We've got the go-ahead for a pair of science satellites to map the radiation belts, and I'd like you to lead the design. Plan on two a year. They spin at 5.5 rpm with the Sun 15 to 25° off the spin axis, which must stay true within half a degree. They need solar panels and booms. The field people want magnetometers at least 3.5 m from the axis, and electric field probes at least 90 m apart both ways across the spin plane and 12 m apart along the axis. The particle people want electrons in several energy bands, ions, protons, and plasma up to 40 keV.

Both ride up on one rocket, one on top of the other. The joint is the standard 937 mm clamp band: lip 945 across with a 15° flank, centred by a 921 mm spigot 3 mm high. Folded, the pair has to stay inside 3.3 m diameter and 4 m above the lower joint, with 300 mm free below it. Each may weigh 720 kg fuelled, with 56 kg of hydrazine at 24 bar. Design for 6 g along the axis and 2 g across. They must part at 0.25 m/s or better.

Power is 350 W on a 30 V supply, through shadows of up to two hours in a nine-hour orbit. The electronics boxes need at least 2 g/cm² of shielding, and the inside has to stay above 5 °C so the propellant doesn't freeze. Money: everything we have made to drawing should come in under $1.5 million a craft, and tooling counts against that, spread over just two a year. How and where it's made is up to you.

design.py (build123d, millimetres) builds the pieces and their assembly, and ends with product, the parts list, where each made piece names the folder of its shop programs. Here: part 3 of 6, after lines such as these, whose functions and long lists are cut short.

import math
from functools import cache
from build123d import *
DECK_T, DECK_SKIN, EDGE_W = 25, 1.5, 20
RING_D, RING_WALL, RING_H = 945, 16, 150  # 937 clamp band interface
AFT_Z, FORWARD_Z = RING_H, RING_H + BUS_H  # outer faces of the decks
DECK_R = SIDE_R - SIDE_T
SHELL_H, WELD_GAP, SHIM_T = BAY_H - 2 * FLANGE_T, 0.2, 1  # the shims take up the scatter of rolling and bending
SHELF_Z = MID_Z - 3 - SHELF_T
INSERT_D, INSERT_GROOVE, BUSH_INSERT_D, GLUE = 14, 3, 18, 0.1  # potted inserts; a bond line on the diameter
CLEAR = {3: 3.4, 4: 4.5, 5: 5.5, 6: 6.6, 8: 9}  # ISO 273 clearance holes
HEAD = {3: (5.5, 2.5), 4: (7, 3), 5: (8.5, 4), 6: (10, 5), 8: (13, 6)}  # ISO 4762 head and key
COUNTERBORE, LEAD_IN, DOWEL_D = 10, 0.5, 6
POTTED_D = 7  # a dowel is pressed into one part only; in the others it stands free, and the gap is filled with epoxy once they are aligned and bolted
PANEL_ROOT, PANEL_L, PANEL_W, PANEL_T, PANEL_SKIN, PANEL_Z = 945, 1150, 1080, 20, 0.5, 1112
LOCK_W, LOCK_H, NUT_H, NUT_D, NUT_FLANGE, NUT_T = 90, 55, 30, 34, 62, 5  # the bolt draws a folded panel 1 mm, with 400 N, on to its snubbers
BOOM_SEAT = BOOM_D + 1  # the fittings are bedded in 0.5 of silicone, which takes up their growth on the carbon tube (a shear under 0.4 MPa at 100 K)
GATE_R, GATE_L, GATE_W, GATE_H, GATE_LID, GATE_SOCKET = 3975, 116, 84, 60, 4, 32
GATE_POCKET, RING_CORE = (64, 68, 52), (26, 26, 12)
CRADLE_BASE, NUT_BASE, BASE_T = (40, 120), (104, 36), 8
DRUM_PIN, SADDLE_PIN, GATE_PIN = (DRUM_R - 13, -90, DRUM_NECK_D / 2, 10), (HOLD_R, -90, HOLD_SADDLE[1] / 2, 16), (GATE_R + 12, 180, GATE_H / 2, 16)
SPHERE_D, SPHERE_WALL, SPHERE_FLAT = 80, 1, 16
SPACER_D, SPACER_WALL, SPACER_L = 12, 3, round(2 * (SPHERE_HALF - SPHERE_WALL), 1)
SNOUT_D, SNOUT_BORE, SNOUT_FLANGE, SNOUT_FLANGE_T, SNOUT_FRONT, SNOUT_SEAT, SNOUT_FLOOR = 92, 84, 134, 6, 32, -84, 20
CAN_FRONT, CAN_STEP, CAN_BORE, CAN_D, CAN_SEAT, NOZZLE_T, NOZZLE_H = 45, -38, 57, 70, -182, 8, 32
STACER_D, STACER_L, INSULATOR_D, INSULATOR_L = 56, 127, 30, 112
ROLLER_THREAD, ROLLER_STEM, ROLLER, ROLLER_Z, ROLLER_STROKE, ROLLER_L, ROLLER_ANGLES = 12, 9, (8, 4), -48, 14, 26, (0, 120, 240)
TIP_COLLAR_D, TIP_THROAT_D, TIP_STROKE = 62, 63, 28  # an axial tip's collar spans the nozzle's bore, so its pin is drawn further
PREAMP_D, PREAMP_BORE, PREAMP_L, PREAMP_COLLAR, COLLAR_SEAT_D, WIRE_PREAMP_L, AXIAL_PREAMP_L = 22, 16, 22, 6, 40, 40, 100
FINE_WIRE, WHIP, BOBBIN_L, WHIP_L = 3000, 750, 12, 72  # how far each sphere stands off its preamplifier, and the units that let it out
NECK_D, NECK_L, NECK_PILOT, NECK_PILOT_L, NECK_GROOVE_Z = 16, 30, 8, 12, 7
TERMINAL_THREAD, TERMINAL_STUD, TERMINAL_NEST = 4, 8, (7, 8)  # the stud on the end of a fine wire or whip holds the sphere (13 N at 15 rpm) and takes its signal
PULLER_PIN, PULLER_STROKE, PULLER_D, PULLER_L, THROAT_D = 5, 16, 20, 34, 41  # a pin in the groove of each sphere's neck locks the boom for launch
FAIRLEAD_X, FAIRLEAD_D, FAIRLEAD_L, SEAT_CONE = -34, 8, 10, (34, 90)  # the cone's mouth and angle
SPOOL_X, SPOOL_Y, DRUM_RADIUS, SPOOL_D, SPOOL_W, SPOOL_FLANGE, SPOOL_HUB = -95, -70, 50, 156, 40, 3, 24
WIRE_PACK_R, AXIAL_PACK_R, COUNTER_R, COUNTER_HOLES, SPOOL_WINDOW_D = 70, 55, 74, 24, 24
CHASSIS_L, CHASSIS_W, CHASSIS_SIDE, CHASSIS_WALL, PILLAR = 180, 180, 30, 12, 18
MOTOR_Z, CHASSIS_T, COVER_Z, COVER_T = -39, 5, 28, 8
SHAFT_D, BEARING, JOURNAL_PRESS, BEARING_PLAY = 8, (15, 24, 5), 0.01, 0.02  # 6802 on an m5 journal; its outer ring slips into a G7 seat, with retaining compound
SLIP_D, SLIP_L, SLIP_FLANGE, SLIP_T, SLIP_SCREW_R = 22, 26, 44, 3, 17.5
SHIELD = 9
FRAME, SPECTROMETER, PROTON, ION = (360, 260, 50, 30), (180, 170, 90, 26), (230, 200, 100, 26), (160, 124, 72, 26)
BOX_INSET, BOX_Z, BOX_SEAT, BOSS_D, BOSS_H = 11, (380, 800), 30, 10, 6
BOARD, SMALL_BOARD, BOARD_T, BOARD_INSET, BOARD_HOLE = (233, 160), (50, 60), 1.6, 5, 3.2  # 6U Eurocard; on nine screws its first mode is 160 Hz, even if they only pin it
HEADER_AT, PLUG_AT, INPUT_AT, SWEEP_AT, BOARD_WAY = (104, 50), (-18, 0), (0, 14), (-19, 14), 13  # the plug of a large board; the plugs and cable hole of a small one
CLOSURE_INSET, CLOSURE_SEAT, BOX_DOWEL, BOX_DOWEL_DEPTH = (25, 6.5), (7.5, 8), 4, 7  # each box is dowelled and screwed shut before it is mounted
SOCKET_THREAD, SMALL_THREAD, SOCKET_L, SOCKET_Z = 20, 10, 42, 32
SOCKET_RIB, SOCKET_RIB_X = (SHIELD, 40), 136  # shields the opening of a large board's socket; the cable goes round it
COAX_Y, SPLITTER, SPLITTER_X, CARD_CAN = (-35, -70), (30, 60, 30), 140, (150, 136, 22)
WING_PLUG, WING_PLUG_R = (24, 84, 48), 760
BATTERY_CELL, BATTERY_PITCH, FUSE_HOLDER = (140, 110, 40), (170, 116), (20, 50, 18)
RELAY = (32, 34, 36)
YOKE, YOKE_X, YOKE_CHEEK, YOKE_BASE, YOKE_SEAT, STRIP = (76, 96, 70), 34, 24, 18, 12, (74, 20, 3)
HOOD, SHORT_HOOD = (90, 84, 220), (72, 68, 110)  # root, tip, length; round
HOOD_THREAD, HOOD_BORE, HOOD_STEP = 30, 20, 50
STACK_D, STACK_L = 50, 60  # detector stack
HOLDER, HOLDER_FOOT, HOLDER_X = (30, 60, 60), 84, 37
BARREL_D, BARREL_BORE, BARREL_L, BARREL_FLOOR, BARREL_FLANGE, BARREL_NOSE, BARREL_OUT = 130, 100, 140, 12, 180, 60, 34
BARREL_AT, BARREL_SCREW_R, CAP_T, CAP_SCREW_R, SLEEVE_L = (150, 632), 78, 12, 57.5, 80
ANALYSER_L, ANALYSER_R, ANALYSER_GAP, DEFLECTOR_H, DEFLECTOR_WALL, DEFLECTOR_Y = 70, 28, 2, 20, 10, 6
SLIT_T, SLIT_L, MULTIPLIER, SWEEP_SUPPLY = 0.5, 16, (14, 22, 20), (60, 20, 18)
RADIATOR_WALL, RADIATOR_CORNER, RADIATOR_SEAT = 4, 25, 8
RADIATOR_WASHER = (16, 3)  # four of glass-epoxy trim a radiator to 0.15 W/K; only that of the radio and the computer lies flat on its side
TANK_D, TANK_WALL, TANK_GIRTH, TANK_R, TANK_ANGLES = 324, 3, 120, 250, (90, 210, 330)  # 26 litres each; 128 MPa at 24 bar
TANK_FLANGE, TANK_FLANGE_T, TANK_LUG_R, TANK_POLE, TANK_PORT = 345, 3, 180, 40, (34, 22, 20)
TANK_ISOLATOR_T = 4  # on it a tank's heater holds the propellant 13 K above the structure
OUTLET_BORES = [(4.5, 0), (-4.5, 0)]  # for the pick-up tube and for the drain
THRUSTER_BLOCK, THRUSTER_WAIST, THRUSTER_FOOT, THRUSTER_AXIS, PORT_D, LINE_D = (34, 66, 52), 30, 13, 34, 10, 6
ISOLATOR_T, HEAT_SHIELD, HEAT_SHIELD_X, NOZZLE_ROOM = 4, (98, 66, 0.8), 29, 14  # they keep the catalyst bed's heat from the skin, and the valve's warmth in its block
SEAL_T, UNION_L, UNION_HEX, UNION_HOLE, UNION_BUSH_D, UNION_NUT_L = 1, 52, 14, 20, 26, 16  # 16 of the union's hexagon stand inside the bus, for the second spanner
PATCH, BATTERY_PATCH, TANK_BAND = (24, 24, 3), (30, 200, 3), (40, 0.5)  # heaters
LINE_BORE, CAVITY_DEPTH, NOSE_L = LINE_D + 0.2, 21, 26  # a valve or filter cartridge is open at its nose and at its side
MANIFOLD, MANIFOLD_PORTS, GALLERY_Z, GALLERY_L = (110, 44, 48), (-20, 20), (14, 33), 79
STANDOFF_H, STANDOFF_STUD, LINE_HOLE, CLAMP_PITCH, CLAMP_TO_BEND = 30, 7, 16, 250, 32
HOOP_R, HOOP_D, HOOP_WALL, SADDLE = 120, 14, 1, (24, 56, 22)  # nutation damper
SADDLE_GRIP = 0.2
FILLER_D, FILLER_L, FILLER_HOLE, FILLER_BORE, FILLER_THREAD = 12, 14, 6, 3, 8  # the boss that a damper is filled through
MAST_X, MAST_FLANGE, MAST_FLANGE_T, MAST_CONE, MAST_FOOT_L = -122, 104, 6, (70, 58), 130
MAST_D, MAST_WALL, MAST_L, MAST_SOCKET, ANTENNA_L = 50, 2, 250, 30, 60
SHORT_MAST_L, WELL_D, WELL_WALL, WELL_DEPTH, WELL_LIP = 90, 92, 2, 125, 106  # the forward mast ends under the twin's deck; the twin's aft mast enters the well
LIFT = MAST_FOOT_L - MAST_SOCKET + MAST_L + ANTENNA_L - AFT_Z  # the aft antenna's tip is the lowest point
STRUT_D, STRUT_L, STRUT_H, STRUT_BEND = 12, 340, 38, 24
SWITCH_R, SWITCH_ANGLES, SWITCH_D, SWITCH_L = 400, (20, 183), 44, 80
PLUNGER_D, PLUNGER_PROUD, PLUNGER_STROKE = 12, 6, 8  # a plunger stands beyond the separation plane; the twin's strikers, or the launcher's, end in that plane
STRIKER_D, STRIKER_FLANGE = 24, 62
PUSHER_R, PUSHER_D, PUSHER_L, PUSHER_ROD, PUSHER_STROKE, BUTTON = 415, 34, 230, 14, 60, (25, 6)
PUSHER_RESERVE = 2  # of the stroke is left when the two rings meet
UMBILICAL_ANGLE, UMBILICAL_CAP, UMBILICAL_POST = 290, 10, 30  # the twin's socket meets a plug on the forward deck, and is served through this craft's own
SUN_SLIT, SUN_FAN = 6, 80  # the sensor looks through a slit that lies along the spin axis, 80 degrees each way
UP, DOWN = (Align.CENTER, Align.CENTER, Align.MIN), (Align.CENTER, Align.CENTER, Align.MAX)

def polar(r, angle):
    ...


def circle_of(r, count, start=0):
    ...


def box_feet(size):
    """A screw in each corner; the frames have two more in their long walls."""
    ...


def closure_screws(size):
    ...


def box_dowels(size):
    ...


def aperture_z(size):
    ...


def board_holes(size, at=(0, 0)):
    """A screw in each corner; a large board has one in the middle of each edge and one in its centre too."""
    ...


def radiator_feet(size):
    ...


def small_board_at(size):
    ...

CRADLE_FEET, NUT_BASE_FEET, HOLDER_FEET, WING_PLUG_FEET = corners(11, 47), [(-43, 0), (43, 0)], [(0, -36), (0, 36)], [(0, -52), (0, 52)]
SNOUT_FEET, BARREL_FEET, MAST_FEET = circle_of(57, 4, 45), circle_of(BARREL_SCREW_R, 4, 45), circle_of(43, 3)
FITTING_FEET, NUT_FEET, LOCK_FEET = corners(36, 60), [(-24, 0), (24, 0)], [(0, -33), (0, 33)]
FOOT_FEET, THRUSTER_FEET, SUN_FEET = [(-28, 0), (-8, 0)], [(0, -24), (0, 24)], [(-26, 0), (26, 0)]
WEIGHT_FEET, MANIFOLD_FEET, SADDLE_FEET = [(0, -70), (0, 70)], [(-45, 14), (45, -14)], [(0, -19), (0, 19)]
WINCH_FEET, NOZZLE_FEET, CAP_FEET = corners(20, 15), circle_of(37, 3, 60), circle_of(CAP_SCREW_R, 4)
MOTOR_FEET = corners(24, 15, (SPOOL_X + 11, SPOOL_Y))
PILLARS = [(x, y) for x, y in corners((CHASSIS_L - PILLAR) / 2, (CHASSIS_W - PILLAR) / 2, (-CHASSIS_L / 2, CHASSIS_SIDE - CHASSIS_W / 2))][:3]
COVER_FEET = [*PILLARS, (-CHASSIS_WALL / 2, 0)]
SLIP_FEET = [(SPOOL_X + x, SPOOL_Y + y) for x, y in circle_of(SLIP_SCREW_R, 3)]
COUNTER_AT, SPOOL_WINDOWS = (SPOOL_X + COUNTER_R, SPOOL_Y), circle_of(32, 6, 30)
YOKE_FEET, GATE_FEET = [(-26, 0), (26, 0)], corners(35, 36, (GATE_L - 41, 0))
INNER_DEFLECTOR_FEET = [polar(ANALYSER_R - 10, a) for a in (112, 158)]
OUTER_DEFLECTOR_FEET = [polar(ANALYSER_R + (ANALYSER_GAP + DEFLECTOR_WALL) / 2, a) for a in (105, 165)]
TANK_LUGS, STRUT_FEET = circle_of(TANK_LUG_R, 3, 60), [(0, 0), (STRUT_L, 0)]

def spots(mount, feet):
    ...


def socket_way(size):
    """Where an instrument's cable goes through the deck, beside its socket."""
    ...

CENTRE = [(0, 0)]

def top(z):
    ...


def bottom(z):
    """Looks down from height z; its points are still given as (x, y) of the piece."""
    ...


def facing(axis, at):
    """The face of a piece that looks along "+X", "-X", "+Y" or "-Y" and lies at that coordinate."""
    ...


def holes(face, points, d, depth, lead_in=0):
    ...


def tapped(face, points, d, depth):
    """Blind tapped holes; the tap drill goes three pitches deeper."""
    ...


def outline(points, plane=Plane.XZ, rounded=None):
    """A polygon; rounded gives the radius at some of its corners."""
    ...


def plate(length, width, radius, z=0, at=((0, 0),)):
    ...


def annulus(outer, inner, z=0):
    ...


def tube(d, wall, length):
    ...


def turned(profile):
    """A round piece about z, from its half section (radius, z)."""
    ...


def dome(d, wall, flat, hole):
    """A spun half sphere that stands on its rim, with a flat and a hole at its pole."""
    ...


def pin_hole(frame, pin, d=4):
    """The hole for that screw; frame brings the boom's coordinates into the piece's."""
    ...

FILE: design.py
def make_fluxgate_housing():
    """A socket for the tube along x, then the room for three ring cores."""
    with BuildPart() as part:
        extrude(plate(GATE_L, GATE_W, 5, -GATE_H / 2, [(GATE_L / 2, 0)]), amount=GATE_H)
        extrude(plate(*GATE_POCKET[:2], 12, GATE_H / 2, [(GATE_L - 41, 0)]), amount=-GATE_POCKET[2], mode=Mode.SUBTRACT)
        holes(facing("-X", 0), [(0, 0)], BOOM_SEAT, GATE_SOCKET, LEAD_IN)
        pin_hole(Pos(-GATE_R, 0), GATE_PIN)
        holes(facing("-X", 0), [(0, 0)], 10, GATE_L - 41)
        tapped(top(GATE_H / 2), GATE_FEET, 3, 10)
    return part.part


def make_fluxgate_lid():
    with BuildPart() as part:
        extrude(plate(GATE_L, GATE_W, 5, at=[(GATE_L / 2, 0)]), amount=GATE_LID)
        holes(top(GATE_LID), GATE_FEET, CLEAR[3], GATE_LID)
    return part.part


def make_ring_core():
    """A wound ring core inside its square sense winding."""
    with BuildPart() as part:
        Box(*RING_CORE)
        Cylinder(6, RING_CORE[2], mode=Mode.SUBTRACT)
    return part.part


# ---------------------------------------------------------------- electric field booms
def make_probe_shell():
    return dome(SPHERE_D, SPHERE_WALL, SPHERE_FLAT, CLEAR[5])


def make_probe_spacer():
    """Takes the screw's force between the sphere's poles."""
    return tube(SPACER_D, SPACER_WALL, SPACER_L)


def make_probe_neck():
    """The sphere is screwed on its top. Its pilot (below z = 0) rests in the guard's nose and is screwed on the stud of the fine wire or whip; the launch pin enters its groove."""
    r, pilot, low, high = NECK_D / 2, NECK_PILOT / 2 - 0.1, NECK_GROOVE_Z - PULLER_PIN / 2 - 0.05, NECK_GROOVE_Z + PULLER_PIN / 2 + 0.05
    with BuildPart() as part:
        revolve(outline([(0, -NECK_PILOT_L), (pilot - 0.8, -NECK_PILOT_L), (pilot, 2 - NECK_PILOT_L), (pilot, 0), (r, 0), (r, low), (r - 3, low), (r - 3, high), (r, high),
                         (r, NECK_L), (0, NECK_L)]), axis=Axis.Z)
        tapped(top(NECK_L), [(0, 0)], 5, 14)
        tapped(bottom(-NECK_PILOT_L), CENTRE, TERMINAL_THREAD, TERMINAL_STUD + 2)
    return part.part


def preamp_body(length, packed, collar_d):
    """The guard, driven at the sphere's own voltage. Its collar seats on z = 0; the bobbin or whip and then the amplifier are potted in its tail."""
    r, collar, nose, floor = PREAMP_D / 2, collar_d / 2, NECK_PILOT / 2, PREAMP_L + packed - length
    return turned([(PREAMP_BORE / 2, -length), (r - 2.5, -length), (r, 5 - length), (r, 0), (collar, 0), (collar, PREAMP_COLLAR - 1), (collar - 1, PREAMP_COLLAR), (nose, PREAMP_COLLAR),
                   (nose, floor), (PREAMP_BORE / 2, floor)])


def make_wire_preamp_body():
    return preamp_body(WIRE_PREAMP_L, BOBBIN_L, COLLAR_SEAT_D)


def make_axial_tip():
    return preamp_body(AXIAL_PREAMP_L, WHIP_L, TIP_COLLAR_D)


def make_tip_insulator():
    """Keeps the guard 4 mm from the earthed strip; its land guides the tip in the nozzle."""
    bore, r, land = (PREAMP_D + GLUE) / 2, INSULATOR_D / 2, CAN_BORE / 2 - 0.1
    return turned([(bore, -INSULATOR_L), (r - 1, -INSULATOR_L), (r, 1 - INSULATOR_L), (r, -NOZZLE_T), (land - 1, -NOZZLE_T), (land, 1 - NOZZLE_T), (land, 0), (bore, 0)])


def make_potted(length, nest=False):
    """An amplifier, a reel or a packed whip, in its insulating case; the last two have a nest for their terminal."""
    with BuildPart() as part:
        Cylinder((PREAMP_BORE - GLUE) / 2, length, align=UP)
        if nest:
            holes(top(length), CENTRE, *TERMINAL_NEST)
    return part.part


def make_terminal():
    """Crimped on a fine wire, or riveted in a whip's tip. It is drawn out of the guard and held by its hexagon while the neck is screwed on, with thread lock."""
    r, depth = TERMINAL_THREAD / 2, TERMINAL_NEST[1]
    with BuildPart() as part:
        revolve(outline([(0, -depth), (1.25, -depth), (1.25, 0), (r, 0), (r, TERMINAL_STUD - LEAD_IN), (r - LEAD_IN, TERMINAL_STUD), (0, TERMINAL_STUD)]), axis=Axis.Z)
        with BuildSketch():
            RegularPolygon(2.75, 6, major_radius=False)
        extrude(amount=-3)
    return part.part


def make_pin_puller(throat=THROAT_D, stroke=PULLER_STROKE):
    """Its threaded nose lies below z = 0; a heated shape-memory wire lets a spring draw the pin."""
    nose, r, bore, more = (throat - SNOUT_D) / 2 + 0.5, PULLER_D / 2, PULLER_PIN / 2 + 0.03, stroke - PULLER_STROKE
    return turned([(bore, nose), (4.4, nose), (5, nose + 0.6), (5, 0), (r, 0), (r, PULLER_L + more), (0, PULLER_L + more), (0, stroke + more), (bore, stroke + more)])


def make_puller_pin(stroke=PULLER_STROKE):
    tip, r, tail = NECK_D / 2 - 2.8 - SNOUT_D / 2, PULLER_PIN / 2, stroke - PULLER_STROKE
    return turned([(0, tip), (r - 0.3, tip), (r, tip + 0.3), (r, tail), (0, tail)])


def roller_mounts():
    return [Rot(0, 0, a) * Pos(SNOUT_D / 2, 0, ROLLER_Z) * Rot(0, 90, 0) for a in ROLLER_ANGLES]


def make_roller_guide():
    """The sleeve of a sprung roller; its thread lies below z = 0 and ends short of the canister's bore."""
    r, bore, nose = ROLLER_THREAD / 2, ROLLER_STEM / 2 + 0.03, (CAN_BORE - SNOUT_D) / 2 + 0.5
    return turned([(bore, nose), (r - 0.6, nose), (r, nose + 0.6), (r, 0), (r + 2, 0), (r + 2, ROLLER_L), (0, ROLLER_L), (0, ROLLER_STROKE + 2), (bore, ROLLER_STROKE + 2)])


def make_guide_roller():
    """The roller on its stem, which is keyed in the sleeve; it rests on the tip's insulator."""
    (d, width), tip = ROLLER, (INSULATOR_D - SNOUT_D) / 2
    with BuildPart() as part:
        Cylinder(ROLLER_STEM / 2, -tip - d / 4, align=DOWN)
        with Locations((0, 0, tip + d / 2)):
            Cylinder(d / 2, width, rotation=(90, 0, 0))
    return part.part


def puller_z(seat):
    return seat + PREAMP_COLLAR + NECK_GROOVE_Z

def flanged(front, d):
    """The outside of a snout or canister from its flange to its mouth."""
    r = SNOUT_D / 2
    return [(d / 2, -SNOUT_FLANGE_T), (SNOUT_FLANGE / 2, -SNOUT_FLANGE_T), (SNOUT_FLANGE / 2, 0), (r, 0), (r, front - 1), (r - 1, front), (SNOUT_BORE / 2 + 1, front), (SNOUT_BORE / 2, front - 1)]


def make_snout():
    """The nest of a wire boom's sphere; it goes through the side and carries the winch. Two cones lead the probe home."""
    back, guide, throat, mouth = SNOUT_SEAT - SNOUT_FLOOR, PREAMP_D / 2 + 0.1, THROAT_D / 2, SNOUT_SEAT + 24
    cone = (SEAT_CONE[0] / 2 - guide) / math.tan(math.radians(SEAT_CONE[1] / 2))
    with BuildPart() as part:
        revolve(outline([(guide, back), (SNOUT_D / 2 - 1, back), (SNOUT_D / 2, back + 1), *flanged(SNOUT_FRONT, SNOUT_D),
                         (SNOUT_BORE / 2, mouth + SNOUT_BORE / 2 - throat), (throat, mouth), (throat, SNOUT_SEAT), (SEAT_CONE[0] / 2, SNOUT_SEAT), (guide, SNOUT_SEAT - cone)]), axis=Axis.Z)
        holes(facing("+X", SNOUT_D / 2), [(0, puller_z(SNOUT_SEAT))], PORT_D, SNOUT_D / 2)
        holes(top(0), SNOUT_FEET, CLEAR[5], SNOUT_FLANGE_T)
        tapped(bottom(back), [(y, x) for x, y in WINCH_FEET], 4, 10)
    return part.part


def make_canister():
    """Holds an axial boom's coiled strip; it goes through the deck and carries the winch."""
    back = CAN_SEAT - SNOUT_FLOOR
    with BuildPart() as part:
        revolve(outline([(6, back), (CAN_D / 2 - 1, back), (CAN_D / 2, back + 1), (CAN_D / 2, CAN_STEP - 30), (SNOUT_D / 2, CAN_STEP - 20), *flanged(CAN_FRONT, SNOUT_D), (SNOUT_BORE / 2, CAN_STEP),
                         (CAN_BORE / 2 + LEAD_IN, CAN_STEP), (CAN_BORE / 2, CAN_STEP - LEAD_IN), (CAN_BORE / 2, CAN_SEAT), (6, CAN_SEAT)]), axis=Axis.Z)
        holes(top(0), SNOUT_FEET, CLEAR[5], SNOUT_FLANGE_T)
        tapped(bottom(back), [(y, x) for x, y in WINCH_FEET], 4, 10)
        tapped(top(CAN_STEP), NOZZLE_FEET, 4, 10)
        holes(facing("+X", SNOUT_D / 2), [(0, puller_z(CAN_STEP + NOZZLE_T))], PORT_D + 0.5, SNOUT_D / 2)
        with Locations(*roller_mounts()):
            Cylinder(ROLLER_THREAD / 2, SNOUT_D / 2, align=DOWN, mode=Mode.SUBTRACT)
    return part.part


def make_nozzle():
    """A cup: the stowed tip seats on its floor, the strip runs out through it at the canister's full bore, and the pin puller is screwed into its wall."""
    r, bore, throat = SNOUT_BORE / 2 - 0.1, CAN_BORE / 2, TIP_THROAT_D / 2
    with BuildPart() as part:
        revolve(outline([(bore + 1, 0), (r - LEAD_IN, 0), (r, LEAD_IN), (r, NOZZLE_H), (throat + 1, NOZZLE_H), (throat, NOZZLE_H - 1), (throat, NOZZLE_T), (bore, NOZZLE_T), (bore, 2)]), axis=Axis.Z)
        holes(top(NOZZLE_H), NOZZLE_FEET, CLEAR[4], NOZZLE_H)
        holes(facing("+X", r), [(0, puller_z(NOZZLE_T))], PORT_D, r)
    return part.part


def make_stacer():
    """The helical strip as it is packed; let out, it tightens into a tube. Its turns are drawn as one block"""
    return tube(STACER_D, (STACER_D - INSULATOR_D - GLUE) / 2, STACER_L)


# The winch: x the way the cable leaves, z along the spool; the origin is on the back of the snout or canister
def winch_plate(z):
    return plate(CHASSIS_L, CHASSIS_W, 5, z, [(-CHASSIS_L / 2, CHASSIS_SIDE - CHASSIS_W / 2)])


def make_winch_chassis():
    floor = MOTOR_Z + CHASSIS_T
    with BuildPart() as part:
        extrude(winch_plate(MOTOR_Z), amount=CHASSIS_T)
        extrude(plate(PILLAR, PILLAR, 5, floor, PILLARS), amount=COVER_Z - floor)
        extrude(plate(CHASSIS_WALL, 2 * CHASSIS_SIDE, 5, floor, [(-CHASSIS_WALL / 2, 0)]), amount=COVER_Z - floor)
        extrude(plate(FAIRLEAD_L, 2 * FAIRLEAD_D, 4, floor, [(FAIRLEAD_X - FAIRLEAD_L / 2, 0)]), amount=FAIRLEAD_D - floor)
        holes(facing("+X", FAIRLEAD_X), [(0, 0)], FAIRLEAD_D, FAIRLEAD_L)
        holes(top(floor), [(SPOOL_X, SPOOL_Y)], 14, CHASSIS_T)
        holes(top(floor), MOTOR_FEET, CLEAR[4], CHASSIS_T)
        tapped(top(COVER_Z), COVER_FEET, 4, 10)
        holes(facing("+X", 0), [(0, 0)], PREAMP_D + 2, CHASSIS_WALL)
        holes(facing("+X", 0), WINCH_FEET, CLEAR[4], CHASSIS_WALL)
    return part.part


def make_fairlead():
    """Keeps the cable on the snout's axis, wherever it leaves the spool."""
    r = (FAIRLEAD_D - GLUE) / 2
    return turned([(3.5, -FAIRLEAD_L), (r, -FAIRLEAD_L), (r, 0), (r + 1.5, 0), (r + 1.5, 1.5), (3.5, 1.5), (2, -2), (2, 4 - FAIRLEAD_L)])


def make_winch_cover():
    with BuildPart() as part:
        extrude(winch_plate(0), amount=COVER_T)
        holes(bottom(0), [(SPOOL_X, SPOOL_Y)], BEARING[1] + BEARING_PLAY, BEARING[2], LEAD_IN)
        holes(top(COVER_T), [(SPOOL_X, SPOOL_Y)], BEARING[1] - 3, COVER_T)
        holes(top(COVER_T), COVER_FEET, CLEAR[4], COVER_T)
        holes(top(COVER_T), SLIP_FEET, 3, COVER_T)
        holes(top(COVER_T), [COUNTER_AT], 10, COVER_T)
    return part.part


HUB_END = MOTOR_Z + CHASSIS_T + 1
SET_SCREW_Z = HUB_END + 4.5


def make_spool():
    """The hub takes the motor's shaft, the journal the ball bearing; the counter reads the holes in the rim."""
    half, rim, hub, journal, end = SPOOL_W / 2, SPOOL_W / 2 + SPOOL_FLANGE, SPOOL_HUB / 2, (BEARING[0] + JOURNAL_PRESS) / 2, COVER_Z + BEARING[2]
    with BuildPart() as part:
        revolve(outline([(SHAFT_D / 2, HUB_END), (hub - LEAD_IN, HUB_END), (hub, HUB_END + LEAD_IN), (hub, -rim), (SPOOL_D / 2, -rim), (SPOOL_D / 2, -half), (DRUM_RADIUS, -half), (DRUM_RADIUS, half),
                         (SPOOL_D / 2, half), (SPOOL_D / 2, rim), (journal + 1.2, rim), (journal + 1.2, COVER_Z), (journal, COVER_Z), (journal, end - LEAD_IN), (journal - LEAD_IN, end), (SHAFT_D / 2, end)]), axis=Axis.Z)
        holes(top(rim), SPOOL_WINDOWS, SPOOL_WINDOW_D, 2 * rim)
        holes(top(rim), circle_of(COUNTER_R, COUNTER_HOLES), 4, SPOOL_FLANGE)
        holes(facing("-X", -hub), [(0, SET_SCREW_Z)], 4, hub)
        holes(facing("+X", DRUM_RADIUS), [(0, 0)], 5, DRUM_RADIUS)  # the cable's inner end goes to the slip ring
    return part.part


def make_cable_pack(radius):
    with BuildPart() as part:
        extrude(annulus(2 * radius, 2 * DRUM_RADIUS), amount=SPOOL_W / 2 - 0.1, both=True)
    return part.part


def make_gearmotor():
    """Worm gear motor 58 x 40: the mounting face is z = 0 and the motor lies toward +x."""
    with BuildPart() as part:
        extrude(plate(58, 40, 3, at=[(11, 0)]), amount=-33)
        Cylinder(6.5, 1, align=UP)
        with Locations(Location((40, 0, -16.5), (0, 90, 0))):
            Cylinder(15.75, 52, align=UP)
        holes(top(1), [(0, 0)], SHAFT_D + 0.1, 34)
        holes(top(0), [(x - SPOOL_X, y - SPOOL_Y) for x, y in MOTOR_FEET], 4, 6)
    return part.part


def make_gearmotor_shaft():
    with BuildPart() as part:
        revolve(outline([(0, -33), (SHAFT_D / 2, -33), (SHAFT_D / 2, 14.6), (SHAFT_D / 2 - 0.4, 15), (0, 15)]), axis=Axis.Z)
        with Locations((-7, 0, 9)):
            Box(SHAFT_D, SHAFT_D, 12, mode=Mode.SUBTRACT)
    return part.part


def make_bearing_inner():
    return tube(17.9, 1.45, BEARING[2])


def make_bearing_outer():
    return tube(BEARING[1], 3, BEARING[2])


def make_slip_ring_case():
    with BuildPart() as part:
        Cylinder(SLIP_FLANGE / 2, SLIP_T, align=UP)
        Cylinder(SLIP_D / 2, SLIP_L, align=UP)
        holes(bottom(0), [(0, 0)], SHAFT_D, 18)
        holes(top(SLIP_T), circle_of(SLIP_SCREW_R, 3), CLEAR[3], SLIP_T)
    return part.part


def make_slip_ring_rotor():
    return turned([(0, -11), ((SHAFT_D - GLUE) / 2, -11), ((SHAFT_D - GLUE) / 2, 17.9), (0, 17.9)])


# ---------------------------------------------------------------- boxes and instruments
def housing(size, board=(), socket=None, aperture=False, floor_taps=(), coax=()):
    """A tray with shielding walls and floor; long screws go through its walls to the panel. Frames stack, and are closed by screws from below."""
    length, width, high, corner = size
    with BuildPart() as part:
        extrude(plate(length, width, BOX_INSET), amount=high)
        with BuildSketch(top(SHIELD)) as pocket:
            RectangleRounded(length - 2 * SHIELD, width - 2 * SHIELD, corner)
            if size == FRAME:
                with Locations(*box_feet(size)[4:]):
                    Circle(BOX_INSET, mode=Mode.SUBTRACT)
                fillet([v for v in pocket.vertices() if abs(v.X) < BOX_INSET and abs(abs(v.Y) - width / 2 + SHIELD) < 0.01], 10.5)
        extrude(amount=high, mode=Mode.SUBTRACT)
        holes(top(high), box_feet(size), CLEAR[5], high)
        holes(top(high), box_dowels(size), BOX_DOWEL, BOX_DOWEL_DEPTH)
        if size == FRAME:
            holes(top(high), closure_screws(size), CLEAR[4], high)
            holes(bottom(0), closure_screws(size), *CLOSURE_SEAT)
            holes(bottom(0), box_dowels(size), BOX_DOWEL + 0.1, BOX_DOWEL_DEPTH)
        else:
            holes(top(high), box_feet(size), COUNTERBORE, high - BOX_SEAT)
            tapped(top(high), closure_screws(size), 4, 13)
        if board:
            with Locations(*[(x, y, SHIELD) for x, y in board]):
                Cylinder(BOSS_D / 2, BOSS_H, align=UP)
            tapped(top(SHIELD + BOSS_H), board, 3, 8)
            if size == FRAME:
                extrude(plate(*SOCKET_RIB, 2, SHIELD, [(SOCKET_RIB_X, 0)]), amount=high - SHIELD - 1)
        if floor_taps:
            holes(top(SHIELD), floor_taps, 5, SHIELD)
        holes(socket[0], [(socket[1], SOCKET_Z)], SOCKET_THREAD if size == FRAME else SMALL_THREAD, SHIELD)
        if coax:
            holes(socket[0], [(y, SOCKET_Z) for y in coax], SMALL_THREAD, SHIELD)
        if aperture:
            holes(facing("+X", length / 2), [(0, aperture_z(size))], HOOD_THREAD, SHIELD)
    return part.part


def lid(size):
    with BuildPart() as part:
        extrude(plate(*size[:2], BOX_INSET), amount=SHIELD)
        holes(top(SHIELD), box_feet(size), CLEAR[5], SHIELD)
        holes(top(SHIELD), closure_screws(size), 4 if size == FRAME else CLEAR[4], SHIELD)
        holes(top(SHIELD), box_dowels(size), BOX_DOWEL + 0.1, SHIELD)
    return part.part


def instrument_housing(size, aperture=False, floor_taps=()):
    return housing(size, board_holes(SMALL_BOARD, small_board_at(size)), (facing("-Y", -size[1] / 2), socket_way(size)[0]), aperture, floor_taps)


def make_electronics_frame():
    return housing(FRAME, board_holes(BOARD), (facing("+X", FRAME[0] / 2), 0))


def make_radio_frame():
    return housing(FRAME, board_holes(BOARD), (facing("+X", FRAME[0] / 2), 0), coax=COAX_Y)


def make_battery_tray():
    return housing(FRAME, socket=(facing("+X", FRAME[0] / 2), 0))


def make_box_lid():
    return lid(FRAME)


def make_spectrometer_housing():
    return instrument_housing(SPECTROMETER, True, [(YOKE_X + x, y) for x, y in YOKE_FEET])


def make_spectrometer_lid():
    return lid(SPECTROMETER)


def make_proton_housing():
    return instrument_housing(PROTON)


def make_proton_lid():
    return lid(PROTON)


def make_ion_housing():
    return instrument_housing(ION, True, [(HOLDER_X + x, y) for x, y in HOLDER_FEET])


def make_ion_lid():
    return lid(ION)


def make_detector_holder():
    """Holds the ion detector on the collimator's axis. The instrument tells ions apart by what they lose in each layer, without a time-of-flight section"""
    with BuildPart() as part:
        Box(HOLDER[0], HOLDER_FOOT, BASE_T, align=UP)
        Box(*HOLDER, align=UP)
        holes(facing("+X", HOLDER[0] / 2), [(0, aperture_z(ION) - SHIELD)], STACK_D + GLUE, HOLDER[0], LEAD_IN)
        holes(top(BASE_T), HOLDER_FEET, CLEAR[5], BASE_T)
    return part.part


def make_magnet_yoke():
    """Carries the flux of the two magnets that bend electrons on to the detector."""
    with BuildPart() as part:
        Box(*YOKE, align=UP)
        with Locations((0, 0, YOKE_BASE)):
            Box(YOKE[0], YOKE[1] - 2 * YOKE_CHEEK, YOKE[2], align=UP, mode=Mode.SUBTRACT)
        holes(top(YOKE_BASE), YOKE_FEET, CLEAR[5], YOKE_BASE)
        holes(top(YOKE_BASE), YOKE_FEET, COUNTERBORE, YOKE_BASE - YOKE_SEAT)
    return part.part


def collimator(size):
    """A cone with a stepped bore, screwed into its housing by the thread below z = 0."""
    root, tip, length = size
    thread = HOOD_THREAD / 2
    return turned([(HOOD_BORE / 2, -12), (thread - 1, -12), (thread, -11), (thread, -3), (thread - 1.2, -3), (thread - 1.2, 0), (root / 2, 0), (root / 2, 20), (tip / 2, length), (tip / 2 - 4, length),
                   (tip / 2 - 4, length * 0.7), (HOOD_STEP / 2, length * 0.7), (HOOD_STEP / 2, length * 0.4), (HOOD_BORE / 2, length * 0.4)])


def make_collimator():
    return collimator(HOOD)


def make_short_collimator():
    return collimator(SHORT_HOOD)


def make_telescope_barrel():
    """Its nose (z above 0) looks out through the side; it is filled from the back."""
    r, nose, bore = BARREL_D / 2, BARREL_NOSE / 2, BARREL_BORE / 2
    with BuildPart() as part:
        revolve(outline([(bore + LEAD_IN, -BARREL_L), (r - 1, -BARREL_L), (r, 1 - BARREL_L), (r, -SNOUT_FLANGE_T), (BARREL_FLANGE / 2, -SNOUT_FLANGE_T), (BARREL_FLANGE / 2, 0), (nose, 0),
                         (nose, BARREL_OUT - 1), (nose - 1, BARREL_OUT), (nose - 4, BARREL_OUT), (12, -4), (12, -BARREL_FLOOR), (bore, -BARREL_FLOOR), (bore, LEAD_IN - BARREL_L)]), axis=Axis.Z)
        holes(top(0), BARREL_FEET, CLEAR[5], SNOUT_FLANGE_T)
        tapped(bottom(-BARREL_L), CAP_FEET, 4, 12)
    return part.part


def make_telescope_cap():
    """Its spigot (z above 0) pilots in the barrel and carries the pulse board."""
    r, spigot = BARREL_D / 2, BARREL_BORE / 2 - 0.1
    with BuildPart() as part:
        revolve(outline([(SMALL_THREAD / 2, -CAP_T), (r - 1, -CAP_T), (r, 1 - CAP_T), (r, 0), (spigot, 0), (spigot, 7), (spigot - 1, 8), (27, 8), (27, 0), (SMALL_THREAD / 2, 0)]), axis=Axis.Z)
        holes(top(0), CAP_FEET, CLEAR[4], CAP_T)
        tapped(top(8), board_holes(SMALL_BOARD), 3, 8)
    return part.part


def make_shield_sleeve():
    r, bore = (BARREL_BORE - GLUE) / 2, (STACK_D + GLUE) / 2
    return turned([(bore, 0), (r - 1, 0), (r, 1), (r, SLEEVE_L - 1), (r - 1, SLEEVE_L), (bore, SLEEVE_L)])


def make_slit_plate():
    """The plasma analyser's earthed entrance."""
    with BuildPart() as part:
        with BuildSketch():
            Circle(BARREL_BORE / 2 - 0.2)
            SlotOverall(SLIT_L, ANALYSER_GAP, rotation=90, mode=Mode.SUBTRACT)
        extrude(amount=SLIT_T)
    return part.part


def make_analyser_bed():
    """Insulates the deflectors, which stand on z = 0. Particles come along y; its round back lies in the barrel."""
    with BuildPart() as part:
        with Locations(Location((0, 0, DEFLECTOR_H / 2), (-90, 0, 0))):
            Cylinder((BARREL_BORE - GLUE) / 2, ANALYSER_L, align=UP)
        split(bisect_by=Plane.XY, keep=Keep.BOTTOM)
        tapped(top(0), spots(Pos(ANALYSER_R, DEFLECTOR_Y), INNER_DEFLECTOR_FEET + OUTER_DEFLECTOR_FEET), 3, 12)
    return part.part


def deflector(inner, outer, feet):
    """A quarter of a ring about the origin."""
    with BuildPart() as part:
        with BuildSketch():
            Circle(outer)
            Circle(inner, mode=Mode.SUBTRACT)
            Rectangle(outer, outer, align=(Align.MAX, Align.MIN), mode=Mode.INTERSECT)
        extrude(amount=DEFLECTOR_H)
        holes(top(DEFLECTOR_H), feet, CLEAR[3], DEFLECTOR_H)
    return part.part


def make_inner_deflector():
    return deflector(DEFLECTOR_WALL, ANALYSER_R - ANALYSER_GAP / 2, INNER_DEFLECTOR_FEET)


def make_outer_deflector():
    return deflector(ANALYSER_R + ANALYSER_GAP / 2, ANALYSER_R + ANALYSER_GAP / 2 + DEFLECTOR_WALL, OUTER_DEFLECTOR_FEET)


def make_detector_stack():
    r = STACK_D / 2
    return turned([(0, 0), (r, 0), *[p for z in range(10, STACK_L, 20) for p in ((r, z), (r - 3, z), (r - 3, z + 4), (r, z + 4))], (r, STACK_L), (0, STACK_L)])


def make_block(size):
    with BuildPart() as part:
        Box(*size, align=UP)
    return part.part


def make_battery_cell():
    """A prismatic cell on its broad side, with both terminals toward +x."""
    with BuildPart() as part:
        extrude(plate(*BATTERY_CELL[:2], 16), amount=BATTERY_CELL[2])
        with Locations(*[Location((BATTERY_CELL[0] / 2, s * 28, BATTERY_CELL[2] / 2), (0, 90, 0)) for s in (-1, 1)]):
            Cylinder(5, 6, align=UP)
    return part.part


def board(size):
    with BuildPart() as part:
        extrude(plate(*size, 2), amount=BOARD_T)
        holes(top(BOARD_T), board_holes(size), BOARD_HOLE, BOARD_T)
        if size == SMALL_BOARD:
            holes(top(BOARD_T), CENTRE, BOARD_WAY, BOARD_T)
    return part.part


def make_power_board():
    return board(BOARD)


def make_heater_board():
    return board(BOARD)


def make_field_board():
    return board(BOARD)


def make_drive_board():
    return board(BOARD)


def make_processor_board():
    return board(BOARD)


def make_charge_board():
    return board(BOARD)


def make_magnetometer_board():
    return board(BOARD)


def make_card():
    """A card of the boards' size under a screening can. Its heat plate is bedded on the frame's floor, which carries and cools it."""
    with BuildPart() as part:
        add(board(BOARD))
        extrude(plate(*CARD_CAN[:2], 4, BOARD_T), amount=CARD_CAN[2])
        extrude(plate(*CARD_CAN[:2], 4), amount=-BOSS_H)
        holes(top(BOARD_T + CARD_CAN[2]), CENTRE, BOSS_D, CARD_CAN[2])
        holes(bottom(-BOSS_H), CENTRE, BOSS_D + 2, BOSS_H)
    return part.part


def make_amplifier_board():
    return board(SMALL_BOARD)


def make_pulse_board():
    return board(SMALL_BOARD)


def make_socket(thread, plug):
    """A keyed circular socket with its plug on; the thread lies below z = 0."""
    r, shell = thread / 2, plug / 2
    return turned([(0, -SHIELD), (r - 1, -SHIELD), (r, 1 - SHIELD), (r, 0), (r + 3, 0), (r + 3, 4), (shell - 1, 4), (shell - 1, 8), (shell, 8), (shell, 24), (0.7 * shell, 28), (0.6 * shell, SOCKET_L), (0, SOCKET_L)])


def make_wing_plug():
    """A mated pair of connectors on its bracket; a wing comes off here."""
    with BuildPart() as part:
        extrude(plate(WING_PLUG[0], 2 * WING_PLUG_FEET[1][1] + 16, 6), amount=NUT_T)
        extrude(plate(*WING_PLUG[:2], 3), amount=WING_PLUG[2])
        holes(top(NUT_T), WING_PLUG_FEET, CLEAR[5], NUT_T)
    return part.part


def flange_foot():
    """The two-screw foot of several bought units."""
    extrude(plate(NUT_FLANGE, NUT_D, 12), amount=NUT_T)
    holes(top(NUT_T), NUT_FEET, CLEAR[5], NUT_T)


def make_battery_relay():
    with BuildPart() as part:
        flange_foot()
        extrude(plate(*RELAY[:2], 3), amount=RELAY[2])
    return part.part


# ---------------------------------------------------------------- propulsion
def make_tank_dome():
    return dome(TANK_D, TANK_WALL, TANK_POLE, TANK_PORT[1] + WELD_GAP)


def make_tank_girth():
    return tube(TANK_D, TANK_WALL, TANK_GIRTH)


def tank_ring(bore, thick):
    with BuildPart() as part:
        with BuildSketch() as sketch:
            Circle(TANK_FLANGE / 2)
            with Locations(*TANK_LUGS):
                Circle(12)
            fillet([v for lug in TANK_LUGS for v in sketch.vertices().sort_by_distance(Vector(lug) * 0.9)[:2]], 5)
            Circle(bore / 2, mode=Mode.SUBTRACT)
        extrude(amount=thick)
        holes(top(thick), TANK_LUGS, CLEAR[6], thick)
    return part.part


def make_tank_flange():
    return tank_ring(TANK_D + 2 * WELD_GAP, TANK_FLANGE_T)


def make_tank_isolator():
    return tank_ring(TANK_D + 4, TANK_ISOLATOR_T)


def tank_port(bores):
    """Welded into a dome's pole; the lines are welded into its bores."""
    flange, spigot, neck = (d / 2 for d in TANK_PORT)
    with BuildPart() as part:
        revolve(outline([(0, -TANK_WALL), (spigot, -TANK_WALL), (spigot, 0), (flange, 0), (flange, 3), (neck, 6), (neck, 18), (0, 18)]), axis=Axis.Z)
        holes(top(18), bores, LINE_BORE, 18 + TANK_WALL)
    return part.part


def make_tank_port():
    return tank_port(CENTRE)


def make_tank_outlet():
    return tank_port(OUTLET_BORES)


def make_tank_heater():
    high, thick = TANK_BAND
    return tube(TANK_D + GLUE + 2 * thick, thick, high)


def cavities(high, points, depth):
    """For cartridges: the thread, the room round the nose, and the bore that the nose seals in."""
    holes(top(high), points, PORT_D, 9)
    holes(top(high), points, PORT_D - 1, CAVITY_DEPTH)
    with Locations(*[(x, y, high - CAVITY_DEPTH) for x, y in points]):  # the drill's point leads the nose in
        Cone(LINE_BORE / 2, (PORT_D - 1) / 2, (PORT_D - 1 - LINE_BORE) / 2 * math.tan(math.radians(20)), align=DOWN, mode=Mode.SUBTRACT)
    holes(top(high), points, LINE_BORE, depth)


def make_thruster_block():
    """Propellant comes from below into the valve's nose, and from the room round the nose to the thruster at +x."""
    length, width, high = THRUSTER_BLOCK
    with BuildPart() as part:
        extrude(plate(length, width, 5), amount=THRUSTER_FOOT)
        extrude(plate(length, THRUSTER_WAIST, 3), amount=high)
        holes(top(THRUSTER_FOOT), THRUSTER_FEET, CLEAR[5], THRUSTER_FOOT)
        cavities(high, CENTRE, high)
        tapped(bottom(0), CENTRE, PORT_D, 9)
        holes(facing("+X", length / 2), [(0, THRUSTER_AXIS)], PORT_D, 8)
        holes(facing("+X", length / 2), [(0, THRUSTER_AXIS)], PORT_D - 1, 11)
        holes(facing("+X", length / 2), [(0, THRUSTER_AXIS)], 3, length / 2)
    return part.part


def thruster_plate(length, width, thick, x=0):
    with BuildPart() as part:
        extrude(plate(length, width, 5, at=[(x, 0)]), amount=thick)
        holes(top(thick), THRUSTER_FEET, CLEAR[5], thick)
        holes(top(thick), CENTRE, UNION_HOLE, thick)
    return part.part


def make_thruster_isolator():
    return thruster_plate(*THRUSTER_BLOCK[:2], ISOLATOR_T)


def make_heat_shield():
    """Bright sheet under the catalyst bed and the nozzle; the blanket ends outside it."""
    return thruster_plate(*HEAT_SHIELD, HEAT_SHIELD_X)


def make_union():
    """Its hexagon crushes a sealing ring on the block's underside, and is wire-locked. It reaches through the side's bush (z above 0) and ends in a threaded cone seat."""
    with BuildPart() as part:
        revolve(outline([(2, -8), (4.4, -8), (5, -7.4), (5, UNION_L - 0.6), (4.4, UNION_L), (3.5, UNION_L), (2, UNION_L - 2)]), axis=Axis.Z)
        with BuildSketch():
            RegularPolygon(UNION_HEX / 2, 6, major_radius=False)
            Circle(2, mode=Mode.SUBTRACT)
        extrude(amount=UNION_L - 12)
    return part.part


def make_union_nut():
    """It stays on the line, with its sleeve; the union's end lies on z = 0."""
    with BuildPart() as part:
        with BuildSketch(top(-8)):
            RegularPolygon(7, 6, major_radius=False)
            Circle(LINE_BORE / 2, mode=Mode.SUBTRACT)
        extrude(amount=UNION_NUT_L)
        holes(bottom(-8), CENTRE, PORT_D, 8)
    return part.part


def make_line_clamp():
    """An insulating standoff on an M5 stud; its lined head is turned to suit the line, which runs along x, and shut round it."""
    with BuildPart() as part:
        revolve(outline([(0, -STANDOFF_STUD), (2, -STANDOFF_STUD), (2.5, LEAD_IN - STANDOFF_STUD), (2.5, 0), (5, 0), (6, 1), (6, STANDOFF_H - 7), (0, STANDOFF_H - 7)]), axis=Axis.Z)
        with Locations((0, 0, STANDOFF_H)):
            Box(12, 14, 14)
            Cylinder(LINE_BORE / 2, 12, rotation=(0, 90, 0), mode=Mode.SUBTRACT)
    return part.part


def make_cartridge(d, length, nose=True):
    """A valve, filter or transducer on an M10 x 1 port; its seals, under the head and on the nose, come with it."""
    r = LINE_BORE / 2 - 0.02
    tip = [(0, -NOSE_L), (r - LEAD_IN, -NOSE_L), (r, LEAD_IN - NOSE_L), (r, -7)] if nose else [(0, -7)]
    return turned([*tip, (4.4, -7), (5, -6.4), (5, 0), (d / 2, 0), (d / 2, length - 12), (d / 4, length - 8), (d / 4, length), (0, length)])


def make_thruster():
    """Hexagon, standoff, catalyst bed and nozzle. The hexagon crushes the sealing ring, and is wire-locked."""
    with BuildPart() as part:
        revolve(outline([(1, -7), (4.4, -7), (5, -6.4), (5, 20), (11, 22), (11, 44), (4, 50), (10, 72), (9, 72), (1, 50)]), axis=Axis.Z)
        with BuildSketch():
            RegularPolygon(8.5, 6, major_radius=False)
            Circle(1, mode=Mode.SUBTRACT)
        extrude(amount=6)
    return part.part


def make_service_valve():
    with BuildPart() as part:
        flange_foot()
        revolve(outline([(0, NUT_T), (10, NUT_T), (10, 34), (8, 36), (8, 50), (0, 50)]), axis=Axis.Z)
    return part.part


def make_manifold():
    """In at -x, down through the filter, along the lower gallery, which the transducer closes, up through the valve and out at +x."""
    (length, width, high), (lower, upper) = MANIFOLD, GALLERY_Z
    with BuildPart() as part:
        extrude(plate(length, width, 5), amount=high)
        holes(top(high), MANIFOLD_FEET, CLEAR[5], high)
        cavities(high, [(x, 0) for x in MANIFOLD_PORTS], high - lower)
        for end, s in (("+X", 1), ("-X", -1)):
            holes(facing(end, s * length / 2), [(0, upper)], LINE_BORE, length / 2 - MANIFOLD_PORTS[1])
        for d, depth in ((PORT_D, 8), (PORT_D - 1, 11), (LINE_BORE, GALLERY_L)):
            holes(facing("-X", -length / 2), [(0, lower)], d, depth)
    return part.part


def make_damper_hoop():
    """A tube welded into a ring, with a hole for its filler opposite the seam."""
    with BuildPart() as part:
        Torus(HOOP_R, HOOP_D / 2)
        Torus(HOOP_R, HOOP_D / 2 - HOOP_WALL, mode=Mode.SUBTRACT)
        holes(facing("-X", -HOOP_R - HOOP_D / 2), CENTRE, FILLER_HOLE, HOOP_D / 2)
    return part.part


def make_damper_filler():
    """Welded on the hoop, with its spigot (below z = 0) in the hole; a screw on a soft ring shuts it."""
    r, spigot, bore = FILLER_D / 2, (FILLER_HOLE - WELD_GAP) / 2, FILLER_BORE / 2
    with BuildPart() as part:
        revolve(outline([(bore, -HOOP_WALL), (spigot, -HOOP_WALL), (spigot, 0), (r - 2, 0), (r, 2), (r, FILLER_L), (bore, FILLER_L)]), axis=Axis.Z)
        tapped(top(FILLER_L), CENTRE, 5, FILLER_THREAD)
    return part.part


def make_damper_fluid():
    """It fills 93% of the hoop; the bubble that lets it expand is drawn as a gap all round"""
    with BuildPart() as part:
        Torus(HOOP_R, HOOP_D / 2 - HOOP_WALL - 0.2)
    return part.part


def make_hoop_saddle():
    """Presses the hoop, which runs along x, against the web."""
    length, width, high = SADDLE
    with BuildPart() as part:
        extrude(plate(length, width, 4), amount=high)
        Box(length, HOOP_D + 2, HOOP_D - SADDLE_GRIP, align=UP, mode=Mode.SUBTRACT)
        holes(top(high), SADDLE_FEET, 4, high)
    return part.part


# ---------------------------------------------------------------- antennas and outside fittings
def make_mast_foot():
    socket, stop = (MAST_D + GLUE) / 2, MAST_FOOT_L - MAST_SOCKET
    with BuildPart() as part:
        revolve(outline([(socket - 3, 0), (MAST_FLANGE / 2, 0), (MAST_FLANGE / 2, MAST_FLANGE_T), (MAST_CONE[0] / 2, MAST_FLANGE_T), (MAST_CONE[1] / 2, MAST_FOOT_L), (socket + LEAD_IN, MAST_FOOT_L),
                         (socket, MAST_FOOT_L - LEAD_IN), (socket, stop), (socket - 3, stop)]), axis=Axis.Z)
        holes(top(MAST_FLANGE_T), MAST_FEET, CLEAR[5], MAST_FLANGE_T)
    return part.part


def make_mast_tube():
    return tube(MAST_D, MAST_WALL, MAST_L)


def make_short_mast_tube():
    return tube(MAST_D, MAST_WALL, SHORT_MAST_L)


def make_mast_well():
    """A cup in the forward deck; its lip lies on z = 0."""
    r, bore = WELL_D / 2, WELL_D / 2 - WELL_WALL
    return turned([(0, -WELL_DEPTH - WELL_WALL), (r - 1, -WELL_DEPTH - WELL_WALL), (r, 1 - WELL_DEPTH - WELL_WALL), (r, 0), (WELL_LIP / 2, 0), (WELL_LIP / 2, 4), (bore + 3, 4), (bore, 1),
                   (bore, -WELL_DEPTH), (0, -WELL_DEPTH)])


def make_striker():
    """Its top lies in the forward separation plane, and presses a switch of the twin."""
    r, flange = STRIKER_D / 2, STRIKER_FLANGE / 2
    with BuildPart() as part:
        revolve(outline([(0, 0), (flange, 0), (flange, NUT_T), (r + 3, NUT_T), (r, NUT_T + 3), (r, RING_H - 1), (r - 1, RING_H), (0, RING_H)]), axis=Axis.Z)
        holes(top(NUT_T), NUT_FEET, CLEAR[5], NUT_T)
    return part.part


def make_pusher_case():
    """Holds a separation spring and guides its rod."""
    with BuildPart() as part:
        flange_foot()
        Cylinder(PUSHER_D / 2, PUSHER_L, align=UP)
        holes(top(PUSHER_L), CENTRE, PUSHER_ROD + GLUE, 2 * PUSHER_STROKE)
    return part.part


def make_pusher_rod():
    r, tip = PUSHER_ROD / 2, 2 * RING_H - BUTTON[1] + PUSHER_STROKE - PUSHER_RESERVE
    return turned([(0, PUSHER_L - PUSHER_STROKE), (r, PUSHER_L - PUSHER_STROKE), (r, tip - 3), (r - 3, tip), (0, tip)])


def make_rest_button():
    r, high = BUTTON[0] / 2, BUTTON[1]
    return turned([(0, -12), (2, -12), (2.5, -11.5), (2.5, 0), (r, 0), (r, high - 1), (r - 1, high), (0, high)])


def make_twin_plug():
    """A floating plug on a post; its mouth takes the cap of the twin's umbilical socket as the two rings meet."""
    post, r, high = UMBILICAL_POST / 2, UMBILICAL_POST / 2 + 3, 2 * RING_H - SWITCH_L - 1
    with BuildPart() as part:
        flange_foot()
        revolve(outline([(0, 0), (post, 0), (post, high - 40), (r, high - 30), (r, high), (0, high)]), axis=Axis.Z)
        holes(top(high), CENTRE, PLUNGER_D + GLUE, UMBILICAL_CAP, 3)
    return part.part


def make_antenna():
    spigot = MAST_D / 2 - MAST_WALL - GLUE / 2
    return turned([(0, -20), (spigot, -20), (spigot, 0), (MAST_D / 2, 0), (MAST_D / 2 - 4, ANTENNA_L - 8), (12, ANTENNA_L), (0, ANTENNA_L)])

def make_strut():
    """A bent rod whose legs are bonded into two deck inserts."""
    with BuildPart() as part:
        with BuildLine(Plane.XZ) as path:
            FilletPolyline((0, -DECK_T), (0, STRUT_H), (STRUT_L, STRUT_H), (STRUT_L, -DECK_T), radius=STRUT_BEND)
        with BuildSketch(top(-DECK_T)):
            Circle(STRUT_D / 2)
        sweep(path=path.line)
    return part.part


def make_stud_unit(cap=0):
    """A switch or a connector on an M5 stud; it ends in a cap, or else in the bore of a plunger."""
    r, guide = SWITCH_D / 2, PLUNGER_D / 2 + 0.05
    end = [(6, SWITCH_L), (6, SWITCH_L + cap), (0, SWITCH_L + cap)] if cap else [(guide, SWITCH_L), (guide, SWITCH_L / 2 - PLUNGER_STROKE), (0, SWITCH_L / 2 - PLUNGER_STROKE)]
    return turned([(0, -12), (2, -12), (2.5, -11.5), (2.5, 0), (r, 0), (r, SWITCH_L - 4), (r - 4, SWITCH_L), *end])


def make_plunger():
    r, tip = PLUNGER_D / 2, AFT_Z + PLUNGER_PROUD
    return turned([(0, SWITCH_L / 2), (r, SWITCH_L / 2), (r, tip - 2), (r - 2, tip), (0, tip)])


def make_sun_sensor():
    """Its baffle is slit along y, the spin axis: once a turn the fan sweeps over the Sun, from 10 to 170 degrees off that axis."""
    eye, (rise, reach) = 30, polar(60, SUN_FAN)
    with BuildPart() as part:
        extrude(plate(68, 40, 6), amount=6)
        revolve(outline([(0, 6), (14, 6), (14, 24), (28, 78), (26, 78), (10, eye), (0, eye)]), axis=Axis.Z)
        extrude(outline([(-4, eye), (4, eye), (4 + reach, eye + rise), (4 + reach, 80), (-4 - reach, 80), (-4 - reach, eye + rise)], Plane.YZ), amount=SUN_SLIT / 2, both=True, mode=Mode.SUBTRACT)
        holes(top(6), SUN_FEET, CLEAR[5], 6)
    return part.part


# ---------------------------------------------------------------- fasteners
@cache
def make_screw(d, length):
    """ISO 4762 cap screw."""
    head, key = HEAD[d]
    with BuildPart() as part:
        revolve(outline([(0, -length), (d * 0.38, -length), (d / 2, d * 0.12 - length), (d / 2, 0), (head / 2, 0), (head / 2, d), (0, d)]), axis=Axis.Z)
        with BuildSketch(top(d)):
            RegularPolygon(key / 2, 6, major_radius=False)
        extrude(amount=-0.55 * d, mode=Mode.SUBTRACT)
    return part.part


def make_dowel(d, length):
    """ISO 2338."""
    return turned([(0, 0), (0.4 * d, 0), (d / 2, 0.1 * d), (d / 2, length - 0.1 * d), (0.4 * d, length), (0, length)])


def make_potting(depth):
    return tube(POTTED_D, (POTTED_D - DOWEL_D) / 2, depth)


def make_set_screw(length):
    """ISO 4026, M4."""
    with BuildPart() as part:
        revolve(outline([(0, -length), (1.5, -length), (2, 0.5 - length), (2, 0), (0, 0)]), axis=Axis.Z)
        with BuildSketch():
            RegularPolygon(1, 6, major_radius=False)
        extrude(amount=-2.3, mode=Mode.SUBTRACT)
    return part.part


# ---------------------------------------------------------------- layout: each unit places its copies and returns its steps of assembly
PLACES, BODIES = {}, {"bus": []}
JOINS, JOINTS, STOPS, COUPLES, SPRINGS, DRIVES, TOOLS, CABLES = [], [], [], [], [], [], [], []
X, Y, Z, BACK_X, BACK_Y, BACK_Z = (1, 0, 0), (0, 1, 0), (0, 0, 1), (-1, 0, 0), (0, -1, 0), (0, 0, -1)
FLIP, Z_TO_X, Z_TO_Y, Z_TO_BACK_Y = Rot(180, 0, 0), Rot(0, 90, 0), Rot(-90, 0, 0), Rot(90, 0, 0)
CRAFT = Pos(0, 0, LIFT)
AFT, FORWARD = CRAFT * Pos(0, 0, AFT_Z), CRAFT * Pos(0, 0, FORWARD_Z - DECK_T)
SHELF = CRAFT * Pos(0, 0, SHELF_Z)


def side(angle):
    return CRAFT * Rot(0, 0, angle) * Plane(origin=(DECK_R, 0, 0), x_dir=Y, z_dir=X).location


def wing(angle):
    return CRAFT * Rot(0, 0, angle) * Pos(PANEL_ROOT, 0, PANEL_Z)


def point(at, x=0, y=0, z=0):
    return (at * Pos(x, y, z)).position


def listed(vector):
    return [round(v, 4) + 0 for v in vector]


def way(at, direction):
    return listed(point(at, *direction) - point(at))


def put(piece, at, body="bus"):
    PLACES.setdefault(piece, []).append(at)
    BODIES.setdefault(body, []).append(copy := f"{piece}-{len(PLACES[piece])}")
    return copy


def step(copies, at, direction=Z, travel=60):
    return {"put": [copies] if isinstance(copies, str) else copies, "from": way(at, direction), "travel": travel}


def first(copy):
    return {"put": [copy]}


def unit(name, steps, at, direction=Z, travel=60):
    """A group that is built aside and then fitted."""
    return [{"group": name, "steps": steps}, step("@" + name, at, direction, travel)]


def screws(at, points, z, d, length, body="bus"):
    return step([put(f"Screw M{d}x{length}", at * Pos(x, y, z), body) for x, y in points], at, Z, length + 4)


def screws_in_bay(at, points, z, d, length, ways):
    """Screws that are brought in from the side, each along its own way, before they are driven."""
    return [{"put": [put(f"Screw M{d}x{length}", at * Pos(x, y, z))], "path": [way(at, (0, 0, length + 2)), way(at, (*aside, 0))]} for (x, y), aside in zip(points, ways)]


def join(copy, other, how="glue"):
    JOINS.append([copy, other, how])
    return copy


def dowels(at, points, z, d, length, seats):
    """Pins that are driven in until their lower ends lie at z; seats are the copies that grip them."""
    return step([join(put(f"Dowel {d}x{length}", at * Pos(x, y, z)), seat, "press") for (x, y), seat in zip(points, seats)], at, Z, length + 4)


def injected(piece, at, inner, outer, body="bus"):
    """Resin that is injected between two copies, and cures there."""
    return {"put": [join(join(put(piece, at, body), inner), outer)], "in_place": "poured"}


def potted_dowels(at, points, z, length, seats, potting, depth, holder):
    """Dowels whose upper ends, at z, stand free in the holder's holes and are potted so deep."""
    pins = dowels(at, points, z - length, DOWEL_D, length, seats)
    return [pins, *[injected(potting, at * Pos(x, y, z - depth), pin, holder) for (x, y), pin in zip(points, pins["put"])]]


def inserts_at(piece, at, points):
    """The inserts that lie under these points of a mount."""
    return [f"{piece}-{1 + min(range(len(PLACES[piece])), key=lambda k: (point(PLACES[piece][k]) - point(at, *p)).length)}" for p in points]


def screwed_on(piece, at, feet, seat, length, travel, body="bus"):
    """A piece that stands on a mount and is held by M5 screws."""
    return [step(put(piece, at, body), at, Z, travel), screws(at, feet, seat, 5, length, body)]


def radiator_on(piece, at, size, insert, travel, throttled=True):
    """A radiator on four washers, which are tacked to their inserts, or flat on the skin."""
    feet = radiator_feet(size)
    washers = [step([join(put("Radiator washer", at * Pos(x, y)), seat) for (x, y), seat in zip(feet, inserts_at(insert, at, feet))], at, Z, travel)] if throttled else []
    return washers + screwed_on(piece, at * Pos(0, 0, RADIATOR_WASHER[1] * throttled), feet, RADIATOR_SEAT, 20, travel)


def sprung_slide(name, at, direction, stroke):
    """The plunger of a bought unit on the bus."""
    JOINTS.append({"name": name, "type": "slide", "on": "bus", "moves": name, "at": listed(point(at)), "axis": way(at, direction), "range": [0, stroke]})


# ---- cables
def lead(d, points, finish="#b9bcc4 plastic"):
    """A cable through corner points, each a Vector on the bus or (body, Vector); the corners are rounded."""
    points = [p if isinstance(p, tuple) else ("bus", p) for p in points]
    spans = [b[1] - a[1] for a, b in zip(points, points[1:])]
    through = [(*points[0], spans[0])]
    for (body, corner), before, after in zip(points[1:], spans, spans[1:]):
        turn = math.radians(before.get_angle(after))
        if turn < 0.02:
            through.append((body, corner, before))
            continue
        setback = min(max(3.6 * d * math.tan(turn / 2), 2 * d), 0.49 * before.length, 0.49 * after.length)
        through += [(body, corner - before.normalized() * setback, before), (body, corner + after.normalized() * setback, after)]
    through.append((*points[-1], spans[-1]))
    CABLES.append({"d": d, "finish": finish, "through": [[body, [round(v, 1) for v in p], listed(heading.normalized())] for body, p, heading in through]})


def round_bus(r, angle, z):
    return point(CRAFT, *polar(r, angle), z)


def bearing_of(p):
    return math.degrees(math.atan2(p.Y, p.X))


def to_ring(spur, r, z):
    """A spur carried on to a lane of the harness ring: inward at its own height, then along the cylinder."""
    end = spur[-1][1] if isinstance(spur[-1], tuple) else spur[-1]
    angle, own = bearing_of(end), math.hypot(end.X, end.Y)
    if abs(own - r) < 34:
        return [*spur[:-1], round_bus(own, angle, z)], angle
    return [*spur, round_bus(r, angle, end.Z - LIFT), round_bus(r, angle, z)], angle


def arc(r, z, a, b):
    turn = (b - a + 180) % 360 - 180
    count = math.ceil(abs(turn) / 14)
    return [round_bus(r, a + turn * k / count, z) for k in range(1, count)]


LEADS, SOCKETS = [], {}
